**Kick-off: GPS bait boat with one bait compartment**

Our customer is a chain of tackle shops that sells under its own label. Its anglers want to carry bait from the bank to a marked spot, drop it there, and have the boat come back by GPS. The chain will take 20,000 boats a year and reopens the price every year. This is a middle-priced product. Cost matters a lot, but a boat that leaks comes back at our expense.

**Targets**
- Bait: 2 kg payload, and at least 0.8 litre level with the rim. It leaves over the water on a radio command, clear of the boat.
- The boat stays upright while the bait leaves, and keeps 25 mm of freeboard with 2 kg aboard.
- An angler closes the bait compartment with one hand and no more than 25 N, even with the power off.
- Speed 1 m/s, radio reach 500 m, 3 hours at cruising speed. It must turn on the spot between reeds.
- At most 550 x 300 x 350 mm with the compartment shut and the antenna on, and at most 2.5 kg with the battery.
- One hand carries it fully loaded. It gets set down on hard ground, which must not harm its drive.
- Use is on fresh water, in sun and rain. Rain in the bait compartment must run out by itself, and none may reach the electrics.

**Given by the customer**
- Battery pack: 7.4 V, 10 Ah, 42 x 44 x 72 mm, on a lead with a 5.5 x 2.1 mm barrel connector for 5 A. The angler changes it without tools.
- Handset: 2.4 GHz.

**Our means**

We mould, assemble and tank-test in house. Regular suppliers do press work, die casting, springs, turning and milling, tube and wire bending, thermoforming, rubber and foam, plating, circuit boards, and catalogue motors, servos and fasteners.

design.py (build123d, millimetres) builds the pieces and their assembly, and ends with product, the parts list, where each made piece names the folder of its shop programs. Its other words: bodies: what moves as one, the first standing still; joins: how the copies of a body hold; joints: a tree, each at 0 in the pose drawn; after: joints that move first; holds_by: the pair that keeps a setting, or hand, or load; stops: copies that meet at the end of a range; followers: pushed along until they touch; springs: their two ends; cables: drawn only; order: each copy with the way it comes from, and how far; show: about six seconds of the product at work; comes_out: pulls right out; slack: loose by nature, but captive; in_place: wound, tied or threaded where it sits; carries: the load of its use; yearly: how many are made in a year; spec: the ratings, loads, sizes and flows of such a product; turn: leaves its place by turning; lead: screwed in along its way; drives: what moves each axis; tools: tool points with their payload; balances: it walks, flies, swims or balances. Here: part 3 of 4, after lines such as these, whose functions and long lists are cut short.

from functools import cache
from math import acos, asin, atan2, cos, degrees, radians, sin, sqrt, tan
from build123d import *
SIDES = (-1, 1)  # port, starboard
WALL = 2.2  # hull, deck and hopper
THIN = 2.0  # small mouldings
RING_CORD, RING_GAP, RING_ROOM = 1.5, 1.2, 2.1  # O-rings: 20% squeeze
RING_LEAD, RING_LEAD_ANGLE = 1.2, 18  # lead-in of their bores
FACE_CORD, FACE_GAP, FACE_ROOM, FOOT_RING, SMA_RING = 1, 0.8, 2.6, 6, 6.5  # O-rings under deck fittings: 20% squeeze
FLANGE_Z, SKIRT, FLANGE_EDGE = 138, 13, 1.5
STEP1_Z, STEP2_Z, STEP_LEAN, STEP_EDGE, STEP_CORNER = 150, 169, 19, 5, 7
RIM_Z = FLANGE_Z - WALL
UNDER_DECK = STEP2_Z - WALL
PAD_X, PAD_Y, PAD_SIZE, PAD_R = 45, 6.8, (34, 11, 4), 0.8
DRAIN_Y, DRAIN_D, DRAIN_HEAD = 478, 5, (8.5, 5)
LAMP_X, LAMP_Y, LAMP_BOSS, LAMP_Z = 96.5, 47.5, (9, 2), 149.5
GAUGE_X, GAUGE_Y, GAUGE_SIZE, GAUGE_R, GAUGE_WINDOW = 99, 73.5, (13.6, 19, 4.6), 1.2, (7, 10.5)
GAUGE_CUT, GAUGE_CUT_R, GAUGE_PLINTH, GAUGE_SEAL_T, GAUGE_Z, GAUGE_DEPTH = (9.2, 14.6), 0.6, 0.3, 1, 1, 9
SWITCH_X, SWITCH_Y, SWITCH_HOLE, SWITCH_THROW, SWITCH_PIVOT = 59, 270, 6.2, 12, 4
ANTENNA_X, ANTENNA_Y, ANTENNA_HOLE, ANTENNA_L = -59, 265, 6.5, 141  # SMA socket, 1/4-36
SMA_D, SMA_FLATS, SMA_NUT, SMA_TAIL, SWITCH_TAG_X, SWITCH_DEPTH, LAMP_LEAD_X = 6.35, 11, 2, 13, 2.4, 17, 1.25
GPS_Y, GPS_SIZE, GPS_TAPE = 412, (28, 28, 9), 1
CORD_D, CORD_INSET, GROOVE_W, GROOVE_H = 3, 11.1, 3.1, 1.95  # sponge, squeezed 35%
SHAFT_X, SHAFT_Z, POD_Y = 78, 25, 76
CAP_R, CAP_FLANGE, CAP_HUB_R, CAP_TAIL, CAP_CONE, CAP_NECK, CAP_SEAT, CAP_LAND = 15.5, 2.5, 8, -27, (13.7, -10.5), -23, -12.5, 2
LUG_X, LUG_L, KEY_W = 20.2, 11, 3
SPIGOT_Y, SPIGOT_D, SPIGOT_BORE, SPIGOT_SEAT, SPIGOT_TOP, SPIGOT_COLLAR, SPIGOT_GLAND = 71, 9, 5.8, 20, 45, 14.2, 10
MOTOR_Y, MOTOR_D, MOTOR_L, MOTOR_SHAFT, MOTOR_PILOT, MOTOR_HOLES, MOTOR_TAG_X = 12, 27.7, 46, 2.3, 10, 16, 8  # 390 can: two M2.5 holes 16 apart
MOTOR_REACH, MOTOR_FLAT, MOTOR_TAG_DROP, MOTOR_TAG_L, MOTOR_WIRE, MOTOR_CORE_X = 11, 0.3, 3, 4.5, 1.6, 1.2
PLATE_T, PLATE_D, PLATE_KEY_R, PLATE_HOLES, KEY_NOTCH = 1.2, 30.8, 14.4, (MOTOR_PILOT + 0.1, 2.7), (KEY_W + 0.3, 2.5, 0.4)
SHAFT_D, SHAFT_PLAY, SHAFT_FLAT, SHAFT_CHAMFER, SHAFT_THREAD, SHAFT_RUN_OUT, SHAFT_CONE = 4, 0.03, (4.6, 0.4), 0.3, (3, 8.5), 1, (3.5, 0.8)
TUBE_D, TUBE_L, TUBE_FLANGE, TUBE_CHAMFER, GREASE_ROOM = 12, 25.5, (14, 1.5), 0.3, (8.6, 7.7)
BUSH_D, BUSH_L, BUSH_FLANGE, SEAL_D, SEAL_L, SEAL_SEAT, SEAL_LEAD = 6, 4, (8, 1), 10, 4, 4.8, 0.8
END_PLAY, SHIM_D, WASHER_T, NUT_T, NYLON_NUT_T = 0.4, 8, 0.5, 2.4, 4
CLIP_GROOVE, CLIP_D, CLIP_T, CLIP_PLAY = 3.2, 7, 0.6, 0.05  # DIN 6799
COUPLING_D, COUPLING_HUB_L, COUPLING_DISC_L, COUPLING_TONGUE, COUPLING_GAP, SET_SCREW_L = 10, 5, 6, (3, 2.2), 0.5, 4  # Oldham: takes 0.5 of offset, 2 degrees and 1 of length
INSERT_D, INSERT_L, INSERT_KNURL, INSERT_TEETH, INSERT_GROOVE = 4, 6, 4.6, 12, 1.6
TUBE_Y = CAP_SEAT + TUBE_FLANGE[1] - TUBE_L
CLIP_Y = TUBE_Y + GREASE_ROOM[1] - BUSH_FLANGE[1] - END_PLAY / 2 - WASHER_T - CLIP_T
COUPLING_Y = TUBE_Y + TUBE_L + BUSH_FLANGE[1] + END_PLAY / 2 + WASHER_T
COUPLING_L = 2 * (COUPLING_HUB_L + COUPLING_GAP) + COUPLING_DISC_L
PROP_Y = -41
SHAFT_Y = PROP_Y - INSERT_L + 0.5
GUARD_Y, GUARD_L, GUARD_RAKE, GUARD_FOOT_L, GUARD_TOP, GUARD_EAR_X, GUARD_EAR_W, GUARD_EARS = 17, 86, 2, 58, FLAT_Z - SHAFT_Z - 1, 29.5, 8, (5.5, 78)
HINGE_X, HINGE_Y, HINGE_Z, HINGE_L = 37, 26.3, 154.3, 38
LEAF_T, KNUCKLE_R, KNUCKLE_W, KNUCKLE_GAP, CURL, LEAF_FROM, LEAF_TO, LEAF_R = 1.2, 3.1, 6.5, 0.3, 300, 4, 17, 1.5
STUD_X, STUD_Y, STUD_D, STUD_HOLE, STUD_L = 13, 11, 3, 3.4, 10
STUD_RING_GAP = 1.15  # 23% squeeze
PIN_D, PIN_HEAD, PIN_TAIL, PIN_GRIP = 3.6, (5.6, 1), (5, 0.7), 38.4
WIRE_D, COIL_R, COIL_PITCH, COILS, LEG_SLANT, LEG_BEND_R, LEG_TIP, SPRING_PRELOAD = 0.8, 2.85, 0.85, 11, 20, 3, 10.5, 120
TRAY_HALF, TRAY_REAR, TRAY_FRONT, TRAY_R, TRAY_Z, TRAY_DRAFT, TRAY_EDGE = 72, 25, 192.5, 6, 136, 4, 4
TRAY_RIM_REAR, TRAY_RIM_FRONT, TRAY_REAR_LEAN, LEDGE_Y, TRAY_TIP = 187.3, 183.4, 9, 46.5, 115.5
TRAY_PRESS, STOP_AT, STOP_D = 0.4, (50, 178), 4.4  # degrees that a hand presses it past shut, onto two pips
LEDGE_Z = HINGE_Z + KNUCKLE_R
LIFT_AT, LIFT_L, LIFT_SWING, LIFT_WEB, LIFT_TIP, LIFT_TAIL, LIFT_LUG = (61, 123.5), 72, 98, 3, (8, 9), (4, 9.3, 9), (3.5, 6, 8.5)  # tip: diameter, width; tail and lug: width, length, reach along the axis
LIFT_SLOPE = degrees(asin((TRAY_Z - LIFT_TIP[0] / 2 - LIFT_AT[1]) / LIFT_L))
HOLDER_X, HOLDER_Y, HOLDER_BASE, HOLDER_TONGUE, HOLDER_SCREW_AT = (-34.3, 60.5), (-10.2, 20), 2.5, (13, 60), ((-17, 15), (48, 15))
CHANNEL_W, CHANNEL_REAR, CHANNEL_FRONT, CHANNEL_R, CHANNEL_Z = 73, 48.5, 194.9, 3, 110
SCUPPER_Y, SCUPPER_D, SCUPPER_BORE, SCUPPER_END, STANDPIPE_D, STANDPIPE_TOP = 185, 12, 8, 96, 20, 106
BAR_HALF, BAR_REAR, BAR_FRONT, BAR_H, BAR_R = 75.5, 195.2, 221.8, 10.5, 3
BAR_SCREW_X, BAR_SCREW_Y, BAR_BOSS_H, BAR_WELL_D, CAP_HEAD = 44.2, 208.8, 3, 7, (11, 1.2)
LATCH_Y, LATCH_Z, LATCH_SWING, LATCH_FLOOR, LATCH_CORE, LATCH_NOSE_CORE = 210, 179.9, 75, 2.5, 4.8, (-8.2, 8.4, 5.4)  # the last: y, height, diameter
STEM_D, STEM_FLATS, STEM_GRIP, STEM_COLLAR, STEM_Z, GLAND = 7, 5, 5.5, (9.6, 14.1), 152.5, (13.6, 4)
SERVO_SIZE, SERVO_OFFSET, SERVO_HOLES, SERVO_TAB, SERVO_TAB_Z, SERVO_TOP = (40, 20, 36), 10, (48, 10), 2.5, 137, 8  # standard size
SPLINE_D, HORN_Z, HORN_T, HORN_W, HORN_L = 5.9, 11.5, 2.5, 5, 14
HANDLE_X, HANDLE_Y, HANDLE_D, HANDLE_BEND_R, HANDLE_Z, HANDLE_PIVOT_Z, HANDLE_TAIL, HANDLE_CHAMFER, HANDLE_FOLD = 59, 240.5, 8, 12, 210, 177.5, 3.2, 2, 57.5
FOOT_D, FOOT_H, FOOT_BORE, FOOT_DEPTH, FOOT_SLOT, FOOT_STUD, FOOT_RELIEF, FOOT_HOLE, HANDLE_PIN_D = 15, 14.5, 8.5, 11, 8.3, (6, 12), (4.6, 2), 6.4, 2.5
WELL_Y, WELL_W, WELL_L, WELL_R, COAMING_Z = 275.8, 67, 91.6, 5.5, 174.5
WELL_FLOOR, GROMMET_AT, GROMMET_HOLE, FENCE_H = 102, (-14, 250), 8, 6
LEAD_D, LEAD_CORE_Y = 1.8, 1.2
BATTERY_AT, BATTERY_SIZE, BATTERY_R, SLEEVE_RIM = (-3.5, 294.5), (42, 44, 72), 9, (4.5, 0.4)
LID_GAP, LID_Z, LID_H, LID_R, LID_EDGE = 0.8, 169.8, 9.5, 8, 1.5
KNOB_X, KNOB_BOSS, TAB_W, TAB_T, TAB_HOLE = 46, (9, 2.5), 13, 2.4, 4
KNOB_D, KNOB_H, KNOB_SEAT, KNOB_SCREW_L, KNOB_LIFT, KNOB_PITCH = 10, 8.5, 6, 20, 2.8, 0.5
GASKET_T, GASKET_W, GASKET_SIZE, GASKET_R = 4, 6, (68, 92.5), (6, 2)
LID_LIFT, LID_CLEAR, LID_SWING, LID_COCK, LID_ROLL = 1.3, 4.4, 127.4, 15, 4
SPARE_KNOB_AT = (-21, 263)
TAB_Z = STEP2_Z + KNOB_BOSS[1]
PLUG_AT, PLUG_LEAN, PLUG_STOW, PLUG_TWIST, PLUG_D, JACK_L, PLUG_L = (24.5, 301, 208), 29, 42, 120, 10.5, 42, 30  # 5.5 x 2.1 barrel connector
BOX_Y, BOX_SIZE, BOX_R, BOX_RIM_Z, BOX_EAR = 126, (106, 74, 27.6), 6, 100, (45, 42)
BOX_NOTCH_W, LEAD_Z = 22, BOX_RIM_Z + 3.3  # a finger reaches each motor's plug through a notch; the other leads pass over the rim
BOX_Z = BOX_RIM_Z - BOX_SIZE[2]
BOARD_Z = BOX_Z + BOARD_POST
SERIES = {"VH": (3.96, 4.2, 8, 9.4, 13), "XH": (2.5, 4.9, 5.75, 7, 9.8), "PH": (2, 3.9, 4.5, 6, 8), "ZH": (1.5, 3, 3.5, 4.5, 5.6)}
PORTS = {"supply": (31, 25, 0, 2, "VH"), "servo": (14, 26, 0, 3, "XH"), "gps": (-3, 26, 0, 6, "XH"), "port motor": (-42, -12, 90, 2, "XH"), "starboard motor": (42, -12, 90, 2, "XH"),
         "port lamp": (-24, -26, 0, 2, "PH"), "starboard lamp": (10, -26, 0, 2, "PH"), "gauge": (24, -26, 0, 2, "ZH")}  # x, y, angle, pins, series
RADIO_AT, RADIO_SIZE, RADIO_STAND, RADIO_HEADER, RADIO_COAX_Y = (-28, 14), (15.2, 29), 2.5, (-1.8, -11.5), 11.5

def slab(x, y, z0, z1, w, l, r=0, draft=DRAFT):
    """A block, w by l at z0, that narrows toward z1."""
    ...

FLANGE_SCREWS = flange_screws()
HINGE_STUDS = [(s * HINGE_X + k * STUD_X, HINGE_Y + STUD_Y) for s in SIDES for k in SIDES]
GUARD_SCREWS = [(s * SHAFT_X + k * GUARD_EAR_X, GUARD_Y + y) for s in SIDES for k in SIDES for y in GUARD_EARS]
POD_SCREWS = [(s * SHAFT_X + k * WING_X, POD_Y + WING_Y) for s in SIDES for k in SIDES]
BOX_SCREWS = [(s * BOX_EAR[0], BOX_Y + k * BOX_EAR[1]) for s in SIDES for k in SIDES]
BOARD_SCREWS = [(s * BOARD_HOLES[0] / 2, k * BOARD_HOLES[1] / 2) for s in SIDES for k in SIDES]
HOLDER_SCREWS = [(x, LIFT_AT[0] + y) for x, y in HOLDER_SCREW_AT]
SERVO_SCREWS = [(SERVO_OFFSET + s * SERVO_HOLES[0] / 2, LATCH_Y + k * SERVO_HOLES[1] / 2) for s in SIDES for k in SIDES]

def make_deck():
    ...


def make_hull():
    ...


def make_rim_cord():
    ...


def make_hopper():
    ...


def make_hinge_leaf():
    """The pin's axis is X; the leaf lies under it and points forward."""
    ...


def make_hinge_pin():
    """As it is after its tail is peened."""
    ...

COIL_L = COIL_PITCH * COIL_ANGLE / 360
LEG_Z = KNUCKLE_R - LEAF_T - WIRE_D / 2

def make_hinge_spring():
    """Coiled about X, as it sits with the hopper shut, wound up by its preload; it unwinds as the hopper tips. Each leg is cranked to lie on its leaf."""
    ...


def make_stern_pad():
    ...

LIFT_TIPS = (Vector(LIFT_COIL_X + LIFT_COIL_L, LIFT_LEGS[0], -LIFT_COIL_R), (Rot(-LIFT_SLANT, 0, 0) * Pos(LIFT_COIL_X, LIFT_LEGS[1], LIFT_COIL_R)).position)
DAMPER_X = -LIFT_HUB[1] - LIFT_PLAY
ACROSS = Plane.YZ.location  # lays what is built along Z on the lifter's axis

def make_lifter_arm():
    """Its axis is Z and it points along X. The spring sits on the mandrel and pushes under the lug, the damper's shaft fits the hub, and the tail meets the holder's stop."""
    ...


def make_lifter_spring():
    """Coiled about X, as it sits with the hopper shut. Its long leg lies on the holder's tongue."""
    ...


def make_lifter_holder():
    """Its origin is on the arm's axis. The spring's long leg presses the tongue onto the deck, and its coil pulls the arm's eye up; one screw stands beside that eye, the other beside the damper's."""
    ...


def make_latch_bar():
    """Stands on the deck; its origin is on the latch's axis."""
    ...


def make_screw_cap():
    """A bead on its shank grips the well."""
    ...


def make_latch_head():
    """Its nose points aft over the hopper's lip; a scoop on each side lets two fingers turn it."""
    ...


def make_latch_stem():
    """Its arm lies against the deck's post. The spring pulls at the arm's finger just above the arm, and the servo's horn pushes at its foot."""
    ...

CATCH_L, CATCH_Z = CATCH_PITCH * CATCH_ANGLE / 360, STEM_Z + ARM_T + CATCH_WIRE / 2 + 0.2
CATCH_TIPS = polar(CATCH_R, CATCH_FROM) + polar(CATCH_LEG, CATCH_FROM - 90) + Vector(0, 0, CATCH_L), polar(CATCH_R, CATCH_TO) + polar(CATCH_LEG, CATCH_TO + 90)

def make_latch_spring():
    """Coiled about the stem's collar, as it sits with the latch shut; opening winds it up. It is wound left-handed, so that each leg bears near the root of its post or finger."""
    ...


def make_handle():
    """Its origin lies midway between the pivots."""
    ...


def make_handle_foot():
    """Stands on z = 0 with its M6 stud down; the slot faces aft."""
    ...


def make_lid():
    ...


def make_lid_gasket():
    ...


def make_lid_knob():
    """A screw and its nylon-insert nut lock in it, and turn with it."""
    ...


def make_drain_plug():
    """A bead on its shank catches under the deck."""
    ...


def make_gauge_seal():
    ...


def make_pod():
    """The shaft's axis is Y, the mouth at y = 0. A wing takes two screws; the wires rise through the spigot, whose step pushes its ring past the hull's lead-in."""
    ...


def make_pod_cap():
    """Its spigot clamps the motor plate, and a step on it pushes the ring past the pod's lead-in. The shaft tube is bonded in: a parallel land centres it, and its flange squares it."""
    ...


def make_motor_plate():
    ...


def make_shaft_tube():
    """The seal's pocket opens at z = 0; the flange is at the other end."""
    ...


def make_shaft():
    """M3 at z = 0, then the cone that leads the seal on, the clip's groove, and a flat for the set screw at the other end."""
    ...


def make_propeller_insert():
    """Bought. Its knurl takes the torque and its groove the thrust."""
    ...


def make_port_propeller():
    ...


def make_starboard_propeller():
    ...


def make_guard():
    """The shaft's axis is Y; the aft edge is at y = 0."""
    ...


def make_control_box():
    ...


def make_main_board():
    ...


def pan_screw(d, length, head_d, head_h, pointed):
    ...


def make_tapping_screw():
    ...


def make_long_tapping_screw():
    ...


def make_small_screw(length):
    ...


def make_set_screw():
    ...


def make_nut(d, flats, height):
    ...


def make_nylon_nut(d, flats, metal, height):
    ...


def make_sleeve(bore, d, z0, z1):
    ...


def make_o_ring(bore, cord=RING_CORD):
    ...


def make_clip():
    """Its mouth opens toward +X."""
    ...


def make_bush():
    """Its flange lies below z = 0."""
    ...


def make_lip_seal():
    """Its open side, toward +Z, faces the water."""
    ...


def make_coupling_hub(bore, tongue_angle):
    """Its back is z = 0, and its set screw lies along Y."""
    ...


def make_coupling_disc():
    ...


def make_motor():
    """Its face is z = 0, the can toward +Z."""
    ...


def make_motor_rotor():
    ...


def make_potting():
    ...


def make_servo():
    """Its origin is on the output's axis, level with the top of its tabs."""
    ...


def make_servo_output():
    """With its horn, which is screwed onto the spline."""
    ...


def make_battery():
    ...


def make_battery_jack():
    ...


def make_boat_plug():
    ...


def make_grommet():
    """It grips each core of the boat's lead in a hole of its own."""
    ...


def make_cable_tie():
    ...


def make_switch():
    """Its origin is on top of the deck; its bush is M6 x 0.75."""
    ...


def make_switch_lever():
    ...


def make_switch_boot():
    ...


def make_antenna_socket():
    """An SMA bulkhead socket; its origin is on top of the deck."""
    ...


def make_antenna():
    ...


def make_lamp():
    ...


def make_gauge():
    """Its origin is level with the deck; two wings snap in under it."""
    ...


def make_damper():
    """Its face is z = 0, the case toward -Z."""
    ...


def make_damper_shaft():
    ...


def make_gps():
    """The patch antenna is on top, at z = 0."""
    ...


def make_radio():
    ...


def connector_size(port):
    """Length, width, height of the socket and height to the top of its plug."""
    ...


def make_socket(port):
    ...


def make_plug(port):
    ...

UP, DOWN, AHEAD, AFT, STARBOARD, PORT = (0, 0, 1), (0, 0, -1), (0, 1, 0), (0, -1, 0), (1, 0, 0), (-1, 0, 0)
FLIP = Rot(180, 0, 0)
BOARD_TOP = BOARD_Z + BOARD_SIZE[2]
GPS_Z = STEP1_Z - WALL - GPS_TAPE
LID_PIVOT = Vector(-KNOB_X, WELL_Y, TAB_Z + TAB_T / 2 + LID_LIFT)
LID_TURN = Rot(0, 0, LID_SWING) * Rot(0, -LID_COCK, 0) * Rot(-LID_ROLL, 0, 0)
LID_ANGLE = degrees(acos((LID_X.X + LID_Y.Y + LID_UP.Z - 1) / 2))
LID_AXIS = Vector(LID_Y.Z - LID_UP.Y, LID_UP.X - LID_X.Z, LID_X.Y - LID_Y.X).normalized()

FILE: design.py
LID_PLACE = Pos(LID_PIVOT) * LID_TURN * Pos(KNOB_X, 0, LID_Z - TAB_Z - TAB_T / 2)
KNOB_PLACES = [Pos(-KNOB_X, WELL_Y, TAB_Z + TAB_T + KNOB_LIFT), Pos(*SPARE_KNOB_AT, WELL_FLOOR + KNOB_H) * FLIP]
PLUG_PLACE = Pos(*PLUG_AT) * Rot(-PLUG_LEAN, 0, 0)
PLUG_WAY = Vector(0, sin(radians(PLUG_LEAN)), cos(radians(PLUG_LEAN)))
LEVER_WAY = Vector(-sin(radians(SWITCH_THROW)), 0, cos(radians(SWITCH_THROW)))
HINGES = [Pos(s * HINGE_X, HINGE_Y, HINGE_Z) for s in SIDES]
LEAVES = [hinge * Rot(0, turn, 0) for turn in (0, 180) for hinge in HINGES]  # two on the deck, two under the hopper
LIFTER = Pos(0, *LIFT_AT)
LIFT_ARM = LIFTER * Rot(LIFT_SLOPE, 0, 0) * ACROSS
PODS = [Pos(s * SHAFT_X, POD_Y, SHAFT_Z) for s in SIDES]
MOTOR_PORTS, LAMP_PORTS = ([name for name in PORTS if name.endswith(kind)] for kind in ("motor", "lamp"))


def on_shaft(y, x=0, z=0, aft=False):
    """In both pods, at y along the shaft; Z points ahead or aft."""
    return [pod * Pos(x, y, z) * Rot(90 if aft else -90, 0, 0) for pod in PODS]


def on_board(name):
    x, y, angle, *_ = PORTS[name]
    return Pos(x, BOX_Y + y, BOARD_TOP) * Rot(0, 0, angle)


if __name__ == "__main__":
    tapping, short_screw, long_screw = make_tapping_screw(), make_small_screw(6.5), make_small_screw(9.5)
    motor_screw, knob_screw, set_screw = pan_screw(2.5, 4, 5, 2.1, False), pan_screw(3, KNOB_SCREW_L, 5.6, 2.4, False), make_set_screw()
    nut, nylon_nut, big_nut, washer, big_washer = make_nut(3, 5.5, NUT_T), make_nylon_nut(3, 5.5, NUT_T, NYLON_NUT_T), make_nylon_nut(6, 10, 5.2, 7), make_sleeve(3.2, 7, 0, WASHER_T), make_sleeve(6.4, 12, 0, 1.6)
    insert, bush, lip_seal, shim, clip = make_sleeve(3, INSERT_D, -INSERT_L, 0), make_bush(), make_lip_seal(), make_sleeve(SHAFT_D + 0.05, SHIM_D, 0, WASHER_T), make_clip()
    shaft_hub, motor_hub, coupling_disc, propeller_insert = make_coupling_hub(SHAFT_D, 0), make_coupling_hub(MOTOR_SHAFT, 90), make_coupling_disc(), make_propeller_insert()
    pod, pod_cap, motor_plate, shaft_tube, shaft, guard = make_pod(), make_pod_cap(), make_motor_plate(), make_shaft_tube(), make_shaft(), make_guard()
    motor, rotor, potting, cap_ring, spigot_ring = make_motor(), make_motor_rotor(), make_potting(), make_o_ring(2 * CAP_R), make_o_ring(SPIGOT_D)
    leaf, hinge_pin, hinge_spring, stern_pad, screw_cap = make_hinge_leaf(), make_hinge_pin(), make_hinge_spring(), make_stern_pad(), make_screw_cap()
    foot, handle_pin, knob, lamp = make_handle_foot(), make_sleeve(1.5, HANDLE_PIN_D + 0.08, -7, 7), make_lid_knob(), make_lamp()
    motor_socket, motor_plug, lamp_socket, lamp_plug = make_socket("port motor"), make_plug("port motor"), make_socket("port lamp"), make_plug("port lamp")
    stud, stud_ring, foot_ring = make_sleeve(0, STUD_D, 0, STUD_L), make_o_ring(STUD_D), make_o_ring(FOOT_RING, FACE_CORD)
    set_screw_seats = ((COUPLING_HUB_L / 2, SHAFT_D / 2 - SHAFT_FLAT[1]), (COUPLING_L - COUPLING_HUB_L / 2, MOTOR_SHAFT / 2 - MOTOR_FLAT))
    assembly = Compound(children=[
        Location() * make_hull(),  # Hull-1
        Location() * make_deck(),  # Deck-1
        Pos(0, 0, RIM_Z - GROOVE_H / 2) * make_rim_cord(),  # Rim cord-1
        *[Pos(x, y, FLANGE_Z) * tapping for x, y in FLANGE_SCREWS],  # Flange screw
        *[Pos(s * PAD_X, PAD_Y, FLANGE_Z) * stern_pad for s in SIDES],  # Stern pad
        Pos(0, DRAIN_Y, FLANGE_Z) * make_drain_plug(),  # Drain plug-1
        Location() * make_hopper(),  # Hopper-1
        *[place * leaf for place in LEAVES],  # Hinge leaf
        *[place * Pos(s * STUD_X, STUD_Y, LEAF_T - KNUCKLE_R) * FLIP * stud for place in LEAVES[:2] for s in SIDES],  # Hinge stud
        *[place * Pos(s * STUD_X, STUD_Y, LEAF_T - KNUCKLE_R) * FLIP * stud for place in LEAVES[2:] for s in SIDES],  # Hopper stud
        *[Pos(x, y, HINGE_Z - KNUCKLE_R - STUD_RING_GAP / 2) * stud_ring for x, y in HINGE_STUDS],  # Stud ring
        *[Pos(x, y, STEP1_Z - WALL) * FLIP * nylon_nut for x, y in HINGE_STUDS],  # Hinge nut
        *[Pos(x, y, LEDGE_Z + WALL) * washer for x, y in HINGE_STUDS],  # Hopper washer
        *[Pos(x, y, LEDGE_Z + WALL + WASHER_T) * nylon_nut for x, y in HINGE_STUDS],  # Hopper nut
        *[hinge * Pos(PIN_GRIP / 2, 0, 0) * Rot(0, 90, 0) * hinge_pin for hinge in HINGES],  # Hinge pin
        *[hinge * hinge_spring for hinge in HINGES],  # Hinge spring
        LIFT_ARM * make_lifter_arm(),  # Lifter arm-1
        LIFTER * make_lifter_spring(),  # Lifter spring-1
        LIFTER * ACROSS * Pos(0, 0, DAMPER_X) * make_damper(),  # Damper-1
        LIFT_ARM * Pos(0, 0, DAMPER_X) * make_damper_shaft(),  # Damper shaft-1
        LIFTER * make_lifter_holder(),  # Lifter holder-1
        *[Pos(x, y, CHANNEL_Z + HOLDER_BASE) * tapping for x, y in HOLDER_SCREWS],  # Holder screw
        Pos(0, SCUPPER_Y, STANDPIPE_TOP - RING_LEAD - RING_ROOM / 2) * make_o_ring(SCUPPER_D),  # Scupper ring-1
        Pos(0, LATCH_Y, STEP2_Z) * make_latch_bar(),  # Latch bar-1
        *[Pos(s * BAR_SCREW_X, BAR_SCREW_Y, STEP2_Z + BAR_BOSS_H + THIN) * tapping for s in SIDES],  # Bar screw
        *[Pos(s * BAR_SCREW_X, BAR_SCREW_Y, STEP2_Z + BAR_H) * screw_cap for s in SIDES],  # Screw cap
        Pos(0, LATCH_Y, LATCH_Z) * make_latch_head(),  # Latch head-1
        Pos(0, LATCH_Y, LATCH_Z + STEM_GRIP + LATCH_FLOOR) * long_screw,  # Latch screw-1
        Pos(0, LATCH_Y, STEM_Z) * make_latch_stem(),  # Latch stem-1
        Pos(0, LATCH_Y, CATCH_Z) * make_latch_spring(),  # Latch spring-1
        Pos(0, LATCH_Y, STEP2_Z + GLAND[1] - (RING_LEAD + RING_ROOM) / 2) * make_o_ring(STEM_D),  # Stem ring-1
        Pos(0, LATCH_Y, SERVO_TAB_Z) * make_servo(),  # Servo-1
        Pos(0, LATCH_Y, SERVO_TAB_Z) * make_servo_output(),  # Servo output-1
        *[Pos(x, y, SERVO_TAB_Z - SERVO_TAB) * FLIP * long_screw for x, y in SERVO_SCREWS],  # Servo screw
        Pos(0, HANDLE_Y, HANDLE_PIVOT_Z) * make_handle(),  # Handle-1
        *[Pos(s * HANDLE_X, HANDLE_Y, STEP2_Z) * foot for s in SIDES],  # Handle foot
        *[Pos(s * HANDLE_X, HANDLE_Y, STEP2_Z - FACE_GAP / 2) * foot_ring for s in SIDES],  # Foot ring
        *[Pos(s * HANDLE_X, HANDLE_Y, HANDLE_PIVOT_Z) * Rot(0, 90, 0) * handle_pin for s in SIDES],  # Handle pin
        *[Pos(s * HANDLE_X, HANDLE_Y, UNDER_DECK) * FLIP * big_washer for s in SIDES],  # Foot washer

        *[Pos(s * HANDLE_X, HANDLE_Y, UNDER_DECK - 1.6) * FLIP * big_nut for s in SIDES],  # Foot nut
        LID_PLACE * make_lid(),  # Lid-1
        LID_PLACE * Pos(0, 0, LID_H - THIN - GASKET_T) * make_lid_gasket(),  # Lid gasket-1
        *[place * knob for place in KNOB_PLACES],  # Lid knob
        *[place * Pos(0, 0, KNOB_SEAT) * knob_screw for place in KNOB_PLACES],  # Knob screw
        *[place * Pos(0, 0, NYLON_NUT_T + 0.2) * FLIP * nylon_nut for place in KNOB_PLACES],  # Knob nut
        *[Pos(s * KNOB_X, WELL_Y, TAB_Z) * insert for s in SIDES],  # Deck insert
        Pos(*BATTERY_AT, WELL_FLOOR) * make_battery(),  # Battery-1
        PLUG_PLACE * make_battery_jack(),  # Battery jack-1
        PLUG_PLACE * Pos(0, 0, -JACK_L) * make_boat_plug(),  # Boat plug-1
        Pos(*GROMMET_AT, WELL_FLOOR) * make_grommet(),  # Grommet-1
        Pos(*GROMMET_AT, WELL_FLOOR - WALL - 1.5) * make_cable_tie(),  # Cable tie-1
        Pos(SWITCH_X, SWITCH_Y, STEP2_Z) * make_switch(),  # Main switch-1
        Pos(SWITCH_X, SWITCH_Y, STEP2_Z + SWITCH_PIVOT) * Rot(0, -SWITCH_THROW, 0) * make_switch_lever(),  # Switch lever-1
        Pos(SWITCH_X, SWITCH_Y, STEP2_Z) * make_switch_boot(),  # Switch boot-1
        Pos(ANTENNA_X, ANTENNA_Y, STEP2_Z) * make_antenna_socket(),  # Antenna socket-1
        Pos(ANTENNA_X, ANTENNA_Y, UNDER_DECK + FACE_GAP / 2) * make_o_ring(SMA_RING, FACE_CORD),  # Socket ring-1
        Pos(ANTENNA_X, ANTENNA_Y, STEP2_Z) * make_nut(SMA_D, 8, SMA_NUT),  # Antenna nut-1
        Pos(ANTENNA_X, ANTENNA_Y, STEP2_Z + SMA_NUT) * make_antenna(),  # Antenna-1
        *[Pos(s * LAMP_X, LAMP_Y, LAMP_Z) * lamp for s in SIDES],  # Lamp
        Pos(GAUGE_X, GAUGE_Y, STEP1_Z + GAUGE_PLINTH) * make_gauge_seal(),  # Gauge seal-1
        Pos(GAUGE_X, GAUGE_Y, STEP1_Z) * make_gauge(),  # Gauge-1
        Pos(GAUGE_X, GAUGE_Y, STEP1_Z + GAUGE_SIZE[2] - 1) * slab(0, 0, 0, 0.8, *GAUGE_WINDOW, 0.5, 0),  # Gauge window-1
        Pos(0, GPS_Y, GPS_Z) * make_gps(),  # GPS module-1
        Pos(0, GPS_Y, GPS_Z) * slab(0, 0, 0, GPS_TAPE, 24, 24, 2, 0),  # GPS tape-1
        Pos(0, BOX_Y, BOX_Z) * make_control_box(),  # Control box-1
        *[Pos(x, y, BOX_RIM_Z - WALL) * FLIP * tapping for x, y in BOX_SCREWS],  # Box screw
        Pos(0, BOX_Y, BOARD_Z) * make_main_board(),  # Main board-1
        *[Pos(x, BOX_Y + y, BOARD_TOP) * short_screw for x, y in BOARD_SCREWS],  # Board screw
        Pos(RADIO_AT[0], BOX_Y + RADIO_AT[1], BOARD_TOP) * make_radio(),  # Radio module-1
        on_board("supply") * make_socket("supply"),  # Supply socket-1
        on_board("supply") * make_plug("supply"),  # Supply plug-1
        on_board("servo") * make_socket("servo"),  # Servo socket-1
        on_board("servo") * make_plug("servo"),  # Servo plug-1
        on_board("gps") * make_socket("gps"),  # GPS socket-1
        on_board("gps") * make_plug("gps"),  # GPS plug-1
        *[on_board(name) * motor_socket for name in MOTOR_PORTS],  # Two-pin socket
        *[on_board(name) * motor_plug for name in MOTOR_PORTS],  # Two-pin plug
        *[on_board(name) * lamp_socket for name in LAMP_PORTS],  # PH socket
        *[on_board(name) * lamp_plug for name in LAMP_PORTS],  # PH plug
        on_board("gauge") * make_socket("gauge"),  # ZH socket-1
        on_board("gauge") * make_plug("gauge"),  # ZH plug-1
        *[place * pod for place in PODS],  # Pod
        *[place * pod_cap for place in PODS],  # Pod cap
        *[place * cap_ring for place in on_shaft(RING_LEAD + RING_ROOM / 2)],  # Cap ring
        *[place * long_screw for pair in zip(*(on_shaft(-CAP_FLANGE, s * LUG_X, aft=True) for s in SIDES)) for place in pair],  # Cap screw
        *[place * Pos(0, SPIGOT_Y, SPIGOT_SEAT + RING_LEAD + RING_ROOM / 2) * spigot_ring for place in PODS],  # Spigot ring
        *[place * Pos(0, SPIGOT_Y, SPIGOT_TOP) * potting for place in PODS],  # Potting
        *[Pos(x, y, SHAFT_Z) * FLIP * make_long_tapping_screw() for x, y in POD_SCREWS],  # Pod screw
        *[place * motor for place in on_shaft(MOTOR_Y)],  # Motor
        *[place * rotor for place in on_shaft(MOTOR_Y)],  # Motor rotor
        *[place * motor_plate for place in on_shaft(MOTOR_Y - PLATE_T)],  # Motor plate
        *[place * motor_screw for pair in zip(*(on_shaft(MOTOR_Y - PLATE_T, s * MOTOR_HOLES / 2, aft=True) for s in SIDES)) for place in pair],  # Motor screw
        *[place * shaft_hub for place in on_shaft(COUPLING_Y)],  # Shaft hub
        *[place * coupling_disc for place in on_shaft(COUPLING_Y + COUPLING_HUB_L + COUPLING_GAP)],  # Coupling disc
        *[place * Rot(0, 180, 0) * motor_hub for place in on_shaft(COUPLING_Y + COUPLING_L)],  # Motor hub
        *[place * Pos(0, COUPLING_Y + y, -seat - SET_SCREW_L) * FLIP * set_screw for place in PODS for y, seat in set_screw_seats],  # Set screw
        *[place * shaft for place in on_shaft(SHAFT_Y)],  # Shaft
        *[place * shaft_tube for place in on_shaft(TUBE_Y)],  # Shaft tube
        *[place * bush for pair in zip(on_shaft(TUBE_Y + GREASE_ROOM[1]), on_shaft(TUBE_Y + TUBE_L, aft=True)) for place in pair],  # Bush
        *[place * lip_seal for place in on_shaft(TUBE_Y + SEAL_SEAT, aft=True)],  # Lip seal
        *[place * clip for place in on_shaft(CLIP_Y)],  # Shaft clip
        *[place * Pos(0, 0, y) * shim for place in on_shaft(0) for y in (CLIP_Y + CLIP_T, COUPLING_Y - WASHER_T)],  # Thrust washer
        *[place * nut for place in on_shaft(PROP_Y)],  # Lock nut
        on_shaft(PROP_Y)[0] * make_port_propeller(),  # Port propeller-1
        on_shaft(PROP_Y)[1] * make_starboard_propeller(),  # Starboard propeller-1
        *[place * propeller_insert for place in on_shaft(PROP_Y)],  # Propeller insert
        *[Pos(s * SHAFT_X, GUARD_Y, SHAFT_Z) * guard for s in SIDES],  # Guard
        *[Pos(x, y, SHAFT_Z + GUARD_TOP - THIN) * FLIP * tapping for x, y in GUARD_SCREWS],  # Guard screw
    ])


def thread(male, d, pitch, start, end):
    return {"male": male, "d": d, "pitch": pitch, "from": list(start), "to": list(end)}


def made(folder, material="ABS", finish="black plastic", **more):
    return {"folder": folder, "material": material, "finish": finish, **more}


def bought(name, finish=None, material=None, grams=None, **more):
    return {"bought": name, **{key: value for key, value in (("finish", finish), ("material", material), ("grams", grams)) if value}, **more}


def copies(name, *numbers):
    return [f"{name}-{n}" for n in numbers]


def put(names, way=UP, travel=30, **more):
    return {"put": [names] if isinstance(names, str) else names, "from": list(way), "travel": travel, **more}


def cable(d, colour, *points):
    """Points are (place, direction) on the hull, or (place, direction, body)."""
    return {"d": d, "finish": f"{colour} plastic", "through": [[p[2] if len(p) > 2 else "hull", list(Vector(p[0])), list(Vector(p[1]).normalized())] for p in points]}


def into_plug(name, core=0, skew=0):
    """The last of a lead: over the control box's rim and down into its plug."""
    x, y, angle, _, series = PORTS[name]
    top = (on_board(name) * Pos(core * SERIES[series][0] / 2, 0, connector_size(name)[3])).position
    inward = Vector(-x, 0, 0).normalized() if angle else Vector(skew * abs(y), -y, 0).normalized()
    over = Vector(top.X, top.Y, LEAD_Z)
    return [(over - inward * 24, inward), (over - inward * (over.Z - top.Z), inward), (top, DOWN)]


def motor_wire(side, core):
    """Its loop is long enough to lay the deck beside the hull."""
    x, y, beside = side * SHAFT_X + core * MOTOR_CORE_X, POD_Y + SPIGOT_Y, core * MOTOR_CORE_X
    return cable(MOTOR_WIRE, "red" if core > 0 else "black", ((side * SHAFT_X + core * MOTOR_TAG_X, POD_Y + MOTOR_Y + MOTOR_L + MOTOR_TAG_L, SHAFT_Z - MOTOR_TAG_DROP), (-0.4 * core, 1, 0.3)),
                 ((x, y, SHAFT_Z + 11), UP), ((x, y, SHAFT_Z + SPIGOT_TOP + 2), UP), ((x, y + 25, 88), AHEAD), ((side * 72 + beside, 290, 88), AHEAD), ((side * 85, 315 - side * beside, 94), (side, 0, 0.3)),
                 ((side * 97 - beside, 290, 104), AFT), ((side * 97 - beside, 170, LEAD_Z), AFT), ((side * 92, 132, LEAD_Z + beside), (-0.4 * side, -1, 0.1)), *into_plug("port motor" if side < 0 else "starboard motor", core))


def lamp_wire(side, core):
    x = side * LAMP_X + core * LAMP_LEAD_X
    return cable(1.1, "red" if core < 0 else "black", ((x, LAMP_Y, LAMP_Z - 4), DOWN), ((side * 80, LAMP_Y + core, 110), (-side, 0, -0.5)), ((side * 42, 59 + core, LEAD_Z), (-side, 0.3, 0)),
                 *into_plug("port lamp" if side < 0 else "starboard lamp", core))


def servo_wire(core, colour):
    beside = 0.6 * core
    return cable(1.1, colour, ((SERVO_OFFSET - SERVO_SIZE[0] / 2, LATCH_Y + beside, SERVO_TAB_Z + SERVO_TOP - SERVO_SIZE[2] + 4), PORT), ((-19, 208 + beside, 105), (0, -0.3, -1)), ((-2, 204 + beside, 97), (1, -0.1, 0)),
                 ((17 + beside, 191, 102), (0.1, -1, 0.3)),
                 *into_plug("servo", core))


def boat_lead(core):
    tail = Vector(PLUG_AT) - PLUG_WAY * (JACK_L + PLUG_L)
    x, y = GROMMET_AT[0], GROMMET_AT[1] + LEAD_CORE_Y * core
    return [(tail + Vector(core, 0, 0), -PLUG_WAY, "lead"), ((4, y, WELL_FLOOR + 24), (-1, -0.1, -0.3)), ((x, y, WELL_FLOOR + 6), DOWN), ((x, y, WELL_FLOOR - 7), DOWN), ((x + 14, y, WELL_FLOOR - 19), STARBOARD)]


def drive_steps(k, name):
    """One pod, built aside."""
    two, propeller_name = (2 * k - 1, 2 * k), f"{name.capitalize()} propeller-1"
    return [
        {"group": f"{name} spindle", "steps": [put(f"Shaft-{k}"), put(f"Shaft clip-{k}", PORT, 10), put(f"Thrust washer-{two[0]}", AHEAD, 35)]},
        {"group": f"{name} cartridge", "steps": [put(f"Shaft tube-{k}"), put(f"Bush-{two[0]}", AFT), put(f"Bush-{two[1]}", AHEAD), put(f"@{name} spindle", AFT, 40), put(f"Thrust washer-{two[1]}", AHEAD),
                                                 put(f"Shaft hub-{k}", AHEAD), put(f"Set screw-{two[0]}", DOWN), put(f"Lip seal-{k}", AFT), put(f"Coupling disc-{k}", AHEAD)]},
        {"group": f"{name} cap", "steps": [put(f"Pod cap-{k}"), put(f"@{name} cartridge", AHEAD, 65), put(f"Cap ring-{k}", AHEAD)]},
        {"group": f"{name} motor", "steps": [put([f"Motor-{k}", f"Motor rotor-{k}"]), put(f"Motor plate-{k}", AFT), put(copies("Motor screw", *two), AFT), put(f"Motor hub-{k}", AFT), put(f"Set screw-{two[1]}", DOWN)]},
        {"group": f"{name} screw", "steps": [put(f"Propeller insert-{k}"), put(propeller_name, AFT)]},
        {"group": f"{name} pod", "steps": [put(f"Pod-{k}"), put(f"@{name} motor", AFT, 80), put(f"@{name} cap", AFT, 65), put(copies("Cap screw", *two), AFT, 45), put(f"Lock nut-{k}", AFT),
                                           put(f"@{name} screw", AFT), {"put": [f"Potting-{k}"], "in_place": "poured"}, put(f"Spigot ring-{k}", UP, 35)]},
        put(f"@{name} pod", DOWN, 70), put(copies("Pod screw", *two), DOWN)]


def hinge_steps(k):
    """One spring hinge, built aside."""
    return [{"group": f"leaf {n}", "steps": [put(f"Hinge leaf-{n}"), put(copies(stud, 2 * k - 1, 2 * k), way)]} for n, stud, way in ((k, "Hinge stud", UP), (k + 2, "Hopper stud", DOWN))] + [
        {"group": f"hinge {k}", "steps": [put(f"@leaf {k}"), put(f"@leaf {k + 2}"), put(f"Hinge spring-{k}", AFT), put(f"Hinge pin-{k}", STARBOARD, 45)]}]


def knob_steps(k):
    top, bottom = (UP, DOWN) if k == 1 else (DOWN, UP)
    return {"group": f"knob {k}", "steps": [put(f"Lid knob-{k}"), put(f"Knob nut-{k}", bottom), put(f"Knob screw-{k}", top)]}


def rotating(k, name):
    return [f"{name} propeller-1", *(f"{piece}-{k}" for piece in ("Propeller insert", "Lock nut", "Shaft", "Shaft clip", "Shaft hub", "Coupling disc", "Motor hub", "Motor rotor")),
            *copies("Set screw", 2 * k - 1, 2 * k), *copies("Thrust washer", 2 * k - 1, 2 * k)]


STAINLESS, SATIN, GLOSS = "stainless steel 304", "#2a2a2f plastic", "#161619 plastic"
MOTOR = "390 brushed DC motor 7.4 V 14 W, 7000 rpm idle, 9.8 mN m/A, with suppressor capacitors"
SERVO = "standard servo 40 x 20 with single horn, 5 V, 0.5 N m and 0.7 A at stall"
DAMPER = "sealed one-way rotary vane damper 14 x 20, 110 degrees, 1.5 N m at 250 degrees/s"
GAUGE = "snap-in battery gauge display 7.4 V 5 mA, potted"
TOGGLE = "miniature toggle switch on-off 6 A 30 V DC"
SOCKETS = ["Supply socket-1", "Servo socket-1", "GPS socket-1", *copies("Two-pin socket", 1, 2), *copies("PH socket", 1, 2), "ZH socket-1"]
PLUGS = [name.replace("socket", "plug") for name in SOCKETS]
MOTOR_PLUGS = copies("Two-pin plug", 1, 2)
KNOB_TIGHT, KNOB_SLACK, KNOB_OFF = (360 * lift / KNOB_PITCH for lift in (-KNOB_LIFT, LID_CLEAR, KNOB_SCREW_L + 0.5 - KNOB_SEAT - TAB_T - KNOB_LIFT))

product = {
    "name": "GPS autopilot fishing bait boat",
    "yearly": 20000,
    "pieces": {
        "Hull": made("hull", finish=GLOSS), "Deck": made("deck", finish=SATIN), "Hopper": made("hopper", finish=GLOSS),
        "Hinge leaf": made("hinge_leaf", STAINLESS, "stainless steel"), "Hinge pin": made("hinge_pin", STAINLESS, "stainless steel", set=True),
        "Hinge spring": made("hinge_spring", "stainless spring steel 301", "stainless steel"), "Stern pad": made("stern_pad", "rubber EPDM", "black rubber"),
        "Lifter arm": made("lifter_arm", "PA6-GF30"), "Lifter spring": made("lifter_spring", "stainless spring steel 301", "stainless steel"),
        "Lifter holder": made("lifter_holder", "acetal (POM)"), "Latch spring": made("latch_spring", "stainless spring steel 301", "stainless steel"),
        "Latch bar": made("latch_bar", finish=SATIN), "Screw cap": made("screw_cap", "TPE", SATIN), "Latch head": made("latch_head", "acetal (POM)", GLOSS), "Latch stem": made("latch_stem", "acetal (POM)"),
        "Handle": made("handle", STAINLESS, "chrome"), "Handle foot": made("handle_foot", "brass C360", "chrome"),
        "Lid": made("lid", finish=SATIN), "Lid gasket": made("lid_gasket", "foam", "black rubber"), "Lid knob": made("lid_knob", finish=GLOSS),
        "Drain plug": made("drain_plug", "rubber EPDM", "black rubber"), "Gauge seal": made("gauge_seal", "foam", "black rubber"),
        "Pod": made("pod", finish=GLOSS), "Pod cap": made("pod_cap", finish=GLOSS), "Motor plate": made("motor_plate", STAINLESS, "stainless steel"),
        "Shaft tube": made("shaft_tube", "brass C360", "brass"), "Shaft": made("shaft", "stainless steel 303", "stainless steel"),
        "Port propeller": made("port_propeller", "PA6-GF30"), "Starboard propeller": made("starboard_propeller", "PA6-GF30"), "Guard": made("guard", finish=SATIN),
        "Control box": made("control_box"), "Main board": made("main_board", "FR4", "green"),
        **{name: bought("TAPPING 2.9x9.5", "stainless steel", STAINLESS) for name in ("Flange screw", "Bar screw", "Box screw", "Guard screw", "Holder screw")},
        **{name: bought("TAPPING 2.2x9.5", "stainless steel", STAINLESS) for name in ("Servo screw", "Cap screw")},
        **{name: bought("ISO10511 M3", "stainless steel", STAINLESS) for name in ("Hinge nut", "Hopper nut", "Knob nut")},  # no threadlocker comes near ABS, which it cracks
        **{name: bought(f"STUD M3x{STUD_L}", "stainless steel", "stainless steel 420") for name in ("Hinge stud", "Hopper stud")},
        "Shaft clip": bought(f"DIN6799 {CLIP_GROOVE}", "stainless steel", "stainless spring steel 301"),
        "Deck insert": bought("INSERT M3x6", "chrome"), "Propeller insert": bought("knurled mould-in insert M3 x 6", "brass", "brass C360", 0.4, threads=[thread(False, 3, 0.5, (0, 0, 0), (0, 0, -INSERT_L))]),
        **{name: bought(size, "stainless steel", STAINLESS) for name, size in (
            ("Pod screw", "TAPPING 2.9x13"), ("Board screw", "TAPPING 2.2x6.5"), ("Motor screw", "ISO7045 M2.5x4"), ("Knob screw", f"ISO7045 M3x{KNOB_SCREW_L}"), ("Set screw", f"ISO4026 M3x{SET_SCREW_L}"),
            ("Lock nut", "ISO4032 M3"), ("Foot nut", "ISO7040 M6"), ("Foot washer", "ISO7089 M6"), ("Hopper washer", "ISO7089 M3"))},
        "Latch screw": bought("TAPPING 2.2x9.5", "blackened steel", STAINLESS),
        "Damper": bought(DAMPER, "white plastic", "PBT-GF30", 3.5), "Damper shaft": bought(DAMPER, "white plastic", "PBT-GF30", 2), "Cable tie": bought("cable tie 2.5 mm", "black plastic", "PA6", 0.1),
        "Handle pin": bought("ISO 8752 slotted spring pin 2.5 x 14", "stainless steel", "stainless spring steel 301", 0.3),
        "Rim cord": bought("closed-cell silicone foam cord 3 mm, ends bonded", "white rubber", "foam", 4),
        **{name: bought(f"ORING {bore:g}x{RING_CORD}", "black rubber", "rubber NBR") for name, bore in (("Stem ring", STEM_D), ("Cap ring", 2 * CAP_R), ("Spigot ring", SPIGOT_D), ("Scupper ring", SCUPPER_D), ("Stud ring", STUD_D))},
        **{name: bought(f"ORING {bore:g}x{FACE_CORD}", "black rubber", "rubber NBR") for name, bore in (("Foot ring", FOOT_RING), ("Socket ring", SMA_RING))},
        "Bush": bought("flanged sintered bronze bush 4 x 6 x 5, oil-filled", "bronze", "sintered bronze", 0.7), "Lip seal": bought("shaft lip seal 4 x 10 x 4 with stainless spring", "black rubber", "rubber NBR", 0.4),
        "Thrust washer": bought("DIN 988 shim 4 x 8 x 0.5", "stainless steel", STAINLESS, 0.15), "Coupling disc": bought("Oldham coupling disc 10 mm, 0.2 N m", "black plastic", "acetal (POM)", 0.5),
        **{name: bought(f"Oldham coupling hub 10 mm, bore {bore}", "aluminium", "aluminium 6061-T6", 1, threads=[thread(False, 3, 0.5, (0, COUPLING_D / 2, COUPLING_HUB_L / 2), (0, bore / 2, COUPLING_HUB_L / 2))])
           for name, bore in (("Shaft hub", SHAFT_D), ("Motor hub", MOTOR_SHAFT))},
        "Potting": bought("hot-melt sealant", "white plastic", grams=0.3), "Grommet": bought("two-hole rubber grommet for an 8 mm hole", "black rubber", "rubber EPDM", 0.4),
        "Motor": bought(MOTOR, "zinc steel", grams=68, threads=[thread(False, 2.5, 0.45, (s * MOTOR_HOLES / 2, 0, 0), (s * MOTOR_HOLES / 2, 0, 4.5)) for s in SIDES]),
        "Motor rotor": bought(MOTOR, "steel", grams=32),
        "Servo": bought(SERVO, "#30284a plastic", grams=36), "Servo output": bought(SERVO, "white plastic", grams=2),
        "Battery": bought("lithium-ion battery pack 7.4 V 10 Ah, four 21700 cells, with protection board and thermistor, 42 x 44 x 72", "#0f74f0 plastic", grams=300),
        "Battery jack": bought("inline barrel socket 5.5 x 2.1, 5 A, on the battery's lead", "black plastic", "PVC", 6), "Boat plug": bought("barrel plug 5.5 x 2.1, 5 A, with lead", "black plastic", "PVC", 5),
        "Main switch": bought(TOGGLE, "black plastic", grams=4, threads=[thread(True, 6, 0.75, (0, 0, -WALL), (0, 0, SWITCH_PIVOT + 1))]), "Switch lever": bought(TOGGLE, "black rubber", grams=1),
        "Switch boot": bought("waterproof toggle boot with M6 x 0.75 nut", "black plastic", grams=1.5, threads=[thread(False, 6, 0.75, (0, 0, 0), (0, 0, 6.4))]),
        "Antenna socket": bought("sealed SMA bulkhead socket with coax pigtail", "brass", "brass C360", 4, threads=[thread(True, SMA_D, 0.706, (0, 0, -WALL), (0, 0, 9))]),
        "Antenna nut": bought("SMA panel nut 1/4-36", "chrome", "brass C360", 0.4, threads=[thread(False, SMA_D, 0.706, (0, 0, 0), (0, 0, SMA_NUT))]),
        "Antenna": bought("2.4 GHz whip antenna 5 dBi, SMA", "black plastic", grams=14, threads=[thread(False, SMA_D, 0.706, (0, 0, 0), (0, 0, 7.5))]),
        "Lamp": bought("LED 5", "#1c38ff plastic"), "Gauge": bought(GAUGE, "#d4d6da plastic", "PA6", 2), "Gauge window": bought(GAUGE, "#5570f0 plastic", grams=0.1),
        "GPS module": bought("GPS and compass module 5 V 50 mA, 25 mm patch", "#c9b99a plastic", grams=11), "GPS tape": bought("double-sided foam tape 24 x 24 x 1", "white rubber", "foam", 0.2),
        "Radio module": bought("nRF24L01+ 2.4 GHz radio module with amplifier and u.FL, 3.3 V 120 mA", "black plastic", grams=3),
        "Supply socket": bought("JST VH header 2-pin 10 A", "white plastic", "PA6", 0.6), "Supply plug": bought("JST VH plug 2-pin 10 A", "white plastic", "PA6", 0.7),
        **{f"{name} {kind}": bought(f"JST {series} {'header' if kind == 'socket' else 'plug'} {pins}-pin {amps} A", "white plastic", "PA6", grams)
           for name, series, pins, amps, grams in (("Two-pin", "XH", 2, 3, 0.3), ("Servo", "XH", 3, 3, 0.45), ("GPS", "XH", 6, 3, 0.9), ("PH", "PH", 2, 2, 0.15), ("ZH", "ZH", 2, 1, 0.1))
           for kind in ("socket", "plug")},
    },
    "bodies": {
        "hull": ["Hull-1"],
        "port shaft": rotating(1, "Port"), "starboard shaft": rotating(2, "Starboard"),
        "hopper": ["Hopper-1", *copies("Hinge leaf", 3, 4), *copies("Hopper stud", 1, 2, 3, 4), *copies("Hopper washer", 1, 2, 3, 4), *copies("Hopper nut", 1, 2, 3, 4)],
        "lifter": ["Lifter arm-1", "Damper shaft-1"],
        "latch": ["Latch head-1", "Latch screw-1", "Latch stem-1"], "horn": ["Servo output-1"],
        "handle": ["Handle-1"], "lid": ["Lid-1", "Lid gasket-1"], "knob": ["Lid knob-1", "Knob screw-1", "Knob nut-1"],
        "lever": ["Switch lever-1"], "lead": ["Battery jack-1", "Boat plug-1"],
    },
    "joins": [
        *([f"Stern pad-{k}", "Deck-1", "glue"] for k in (1, 2)), *([f"Lamp-{k}", "Deck-1", "glue"] for k in (1, 2)), *([f"Deck insert-{k}", "Deck-1", "press"] for k in (1, 2)),
        *([f"Screw cap-{k}", "Latch bar-1", "press"] for k in (1, 2)), *([f"Handle pin-{k}", f"Handle foot-{k}", "press"] for k in (1, 2)),
        *([f"{stud}-{k}", f"Hinge leaf-{first + (k - 1) // 2}", "press"] for stud, first in (("Hinge stud", 1), ("Hopper stud", 3)) for k in range(1, 5)),
        *([f"Hinge pin-{k}", f"Hinge leaf-{k}", "stake"] for k in (1, 2)),
        ["Drain plug-1", "Deck-1", "press"], ["Grommet-1", "Deck-1", "press"], ["Gauge-1", "Deck-1", "snap"], ["Gauge window-1", "Gauge-1", "glue"], ["Lid gasket-1", "Lid-1", "glue"],
        ["GPS tape-1", "Deck-1", "glue"], ["GPS module-1", "GPS tape-1", "glue"], ["Battery-1", "Deck-1", "rests"], ["Lid knob-2", "Deck-1", "rests"], ["Boat plug-1", "Battery jack-1", "press"],
        *([name, "Main board-1", "solder"] for name in (*SOCKETS, "Radio module-1")), *([plug, socket, "press"] for plug, socket in zip(PLUGS, SOCKETS)),
        *([f"Shaft tube-{k}", f"Pod cap-{k}", "glue"] for k in (1, 2)), *([f"Bush-{k}", f"Shaft tube-{(k + 1) // 2}", "press"] for k in range(1, 5)),
        *([f"Lip seal-{k}", f"Shaft tube-{k}", "press"] for k in (1, 2)), *([f"Potting-{k}", f"Pod-{k}", "glue"] for k in (1, 2)),
        ["Port propeller-1", "Propeller insert-1", "overmould"], ["Starboard propeller-1", "Propeller insert-2", "overmould"],
    ],
    "joints": [
        *({"name": f"{name} propeller", "type": "hinge", "on": "hull", "moves": f"{name} shaft", "at": [s * SHAFT_X, POD_Y + TUBE_Y + TUBE_L / 2, SHAFT_Z], "axis": AHEAD} for s, name in zip(SIDES, ("port", "starboard"))),
        {"name": "servo", "type": "hinge", "on": "hull", "moves": "horn", "at": [0, LATCH_Y, SERVO_TAB_Z + HORN_Z], "axis": UP, "range": [0, LATCH_SWING]},
        {"name": "latch", "type": "hinge", "on": "hull", "moves": "latch", "at": [0, LATCH_Y, STEP2_Z], "axis": UP, "range": [0, LATCH_SWING]},
        # The latch holds the hopper shut. To reset it, a hand presses it down with 20 N at most: its wedge turns the latch aside, which then springs back over the lip
        {"name": "hopper", "type": "hinge", "on": "hull", "moves": "hopper", "at": [0, HINGE_Y, HINGE_Z], "axis": STARBOARD, "range": [-TRAY_PRESS, TRAY_TIP], "after": {"servo": LATCH_SWING}},
        {"name": "lifter", "type": "hinge", "on": "hull", "moves": "lifter", "at": [0, *LIFT_AT], "axis": STARBOARD, "range": [-1, LIFT_SWING]},
        {"name": "handle", "type": "hinge", "on": "hull", "moves": "handle", "at": [0, HANDLE_Y, HANDLE_PIVOT_Z], "axis": STARBOARD, "range": [0, HANDLE_FOLD], "holds_by": ["Handle pin-1", "Handle-1"]},
        {"name": "switch", "type": "hinge", "on": "hull", "moves": "lever", "at": [SWITCH_X, SWITCH_Y, STEP2_Z + SWITCH_PIVOT], "axis": AHEAD, "range": [0, 2 * SWITCH_THROW], "holds_by": ["Main switch-1", "Switch lever-1"]},
        # The battery's lead is loose, and a hand tucks it into the well
        {"name": "lead", "type": "turn-slide", "on": "hull", "moves": "lead", "at": PLUG_AT, "axis": list(-PLUG_WAY), "range": {"slide": [0, PLUG_STOW], "turn": [0, PLUG_TWIST]}, "slack": True, "holds_by": "hand"},
        {"name": "lid", "type": "turn-slide", "on": "hull", "moves": "lid", "at": list(LID_PIVOT), "axis": UP, "about": list(LID_AXIS), "range": {"slide": [-LID_LIFT, LID_CLEAR + KNOB_LIFT - LID_LIFT], "turn": [-LID_ANGLE, 0]},
         "after": {"lead.slide": PLUG_STOW, "knob": KNOB_SLACK, "lid.slide": LID_CLEAR, "lid.turn": -LID_ANGLE}, "holds_by": "hand"},
        {"name": "knob", "type": "screw", "on": "hull", "moves": "knob", "at": [-KNOB_X, WELL_Y, TAB_Z], "axis": UP, "pitch": KNOB_PITCH, "range": [KNOB_TIGHT, KNOB_OFF], "comes_out": True,
         "after": {"lead.slide": PLUG_STOW, "lid.turn": -LID_ANGLE, "lid.slide": -LID_LIFT}},
    ],
    "stops": [{"joint": "hopper", "at": TRAY_TIP, "between": ["Hopper-1", "Stern pad-1"]}, {"joint": "hopper", "at": -TRAY_PRESS, "between": ["Hopper-1", "Deck-1"]},
              {"joint": "lifter", "at": LIFT_SWING, "between": ["Lifter arm-1", "Lifter holder-1"]},
              {"joint": "latch", "at": 0, "between": ["Latch stem-1", "Deck-1"]}, {"joint": "handle", "at": HANDLE_FOLD, "between": ["Handle-1", "Latch head-1"]}],
    "followers": [{"joint": "latch", "between": ["Latch stem-1", "Servo output-1"], "toward": -1}, {"joint": "lifter", "between": ["Lifter arm-1", "Hopper-1"], "toward": 1}],
    "springs": [*({"copy": f"Hinge spring-{k}", "from": ["hull", [s * HINGE_X + COIL_L / 2, HINGE_Y + LEG_TIP, HINGE_Z - LEG_Z]], "to": ["hopper", [s * HINGE_X - COIL_L / 2, HINGE_Y + LEG_TIP, HINGE_Z + LEG_Z]]}
                  for k, s in zip((1, 2), SIDES)),
                {"copy": "Lifter spring-1", **{end: [body, list(Vector(0, *LIFT_AT) + tip)] for end, body, tip in zip(("from", "to"), ("hull", "lifter"), LIFT_TIPS)}},
                {"copy": "Latch spring-1", **{end: [body, list(Vector(0, LATCH_Y, CATCH_Z) + tip)] for end, body, tip in zip(("from", "to"), ("hull", "latch"), CATCH_TIPS)}}],
    # Propellers: direct drive, 1.9 A at 5,300 rpm flat out, limited to 2.2 A. Latch: the servo's own gearing; 14 N on the nose, the seal and the spring ask 0.22 N m for 0.3 s, 0.27 when dry
    "drives": [*({"joint": f"{name} propeller", "by": [f"Motor-{k}", f"Motor rotor-{k}"], "rated": 0.016, "peak": 0.02, "speed": 32400} for k, name in ((1, "port"), (2, "starboard"))),
               {"joint": "servo", "by": ["Servo-1", "Servo output-1"], "rated": 0.25, "peak": 0.5, "speed": 300}],
    "tools": [{"on": "Hopper-1", "at": [0, (LEDGE_Y + TRAY_FRONT) / 2, LEDGE_Z], "payload_kg": 2}],
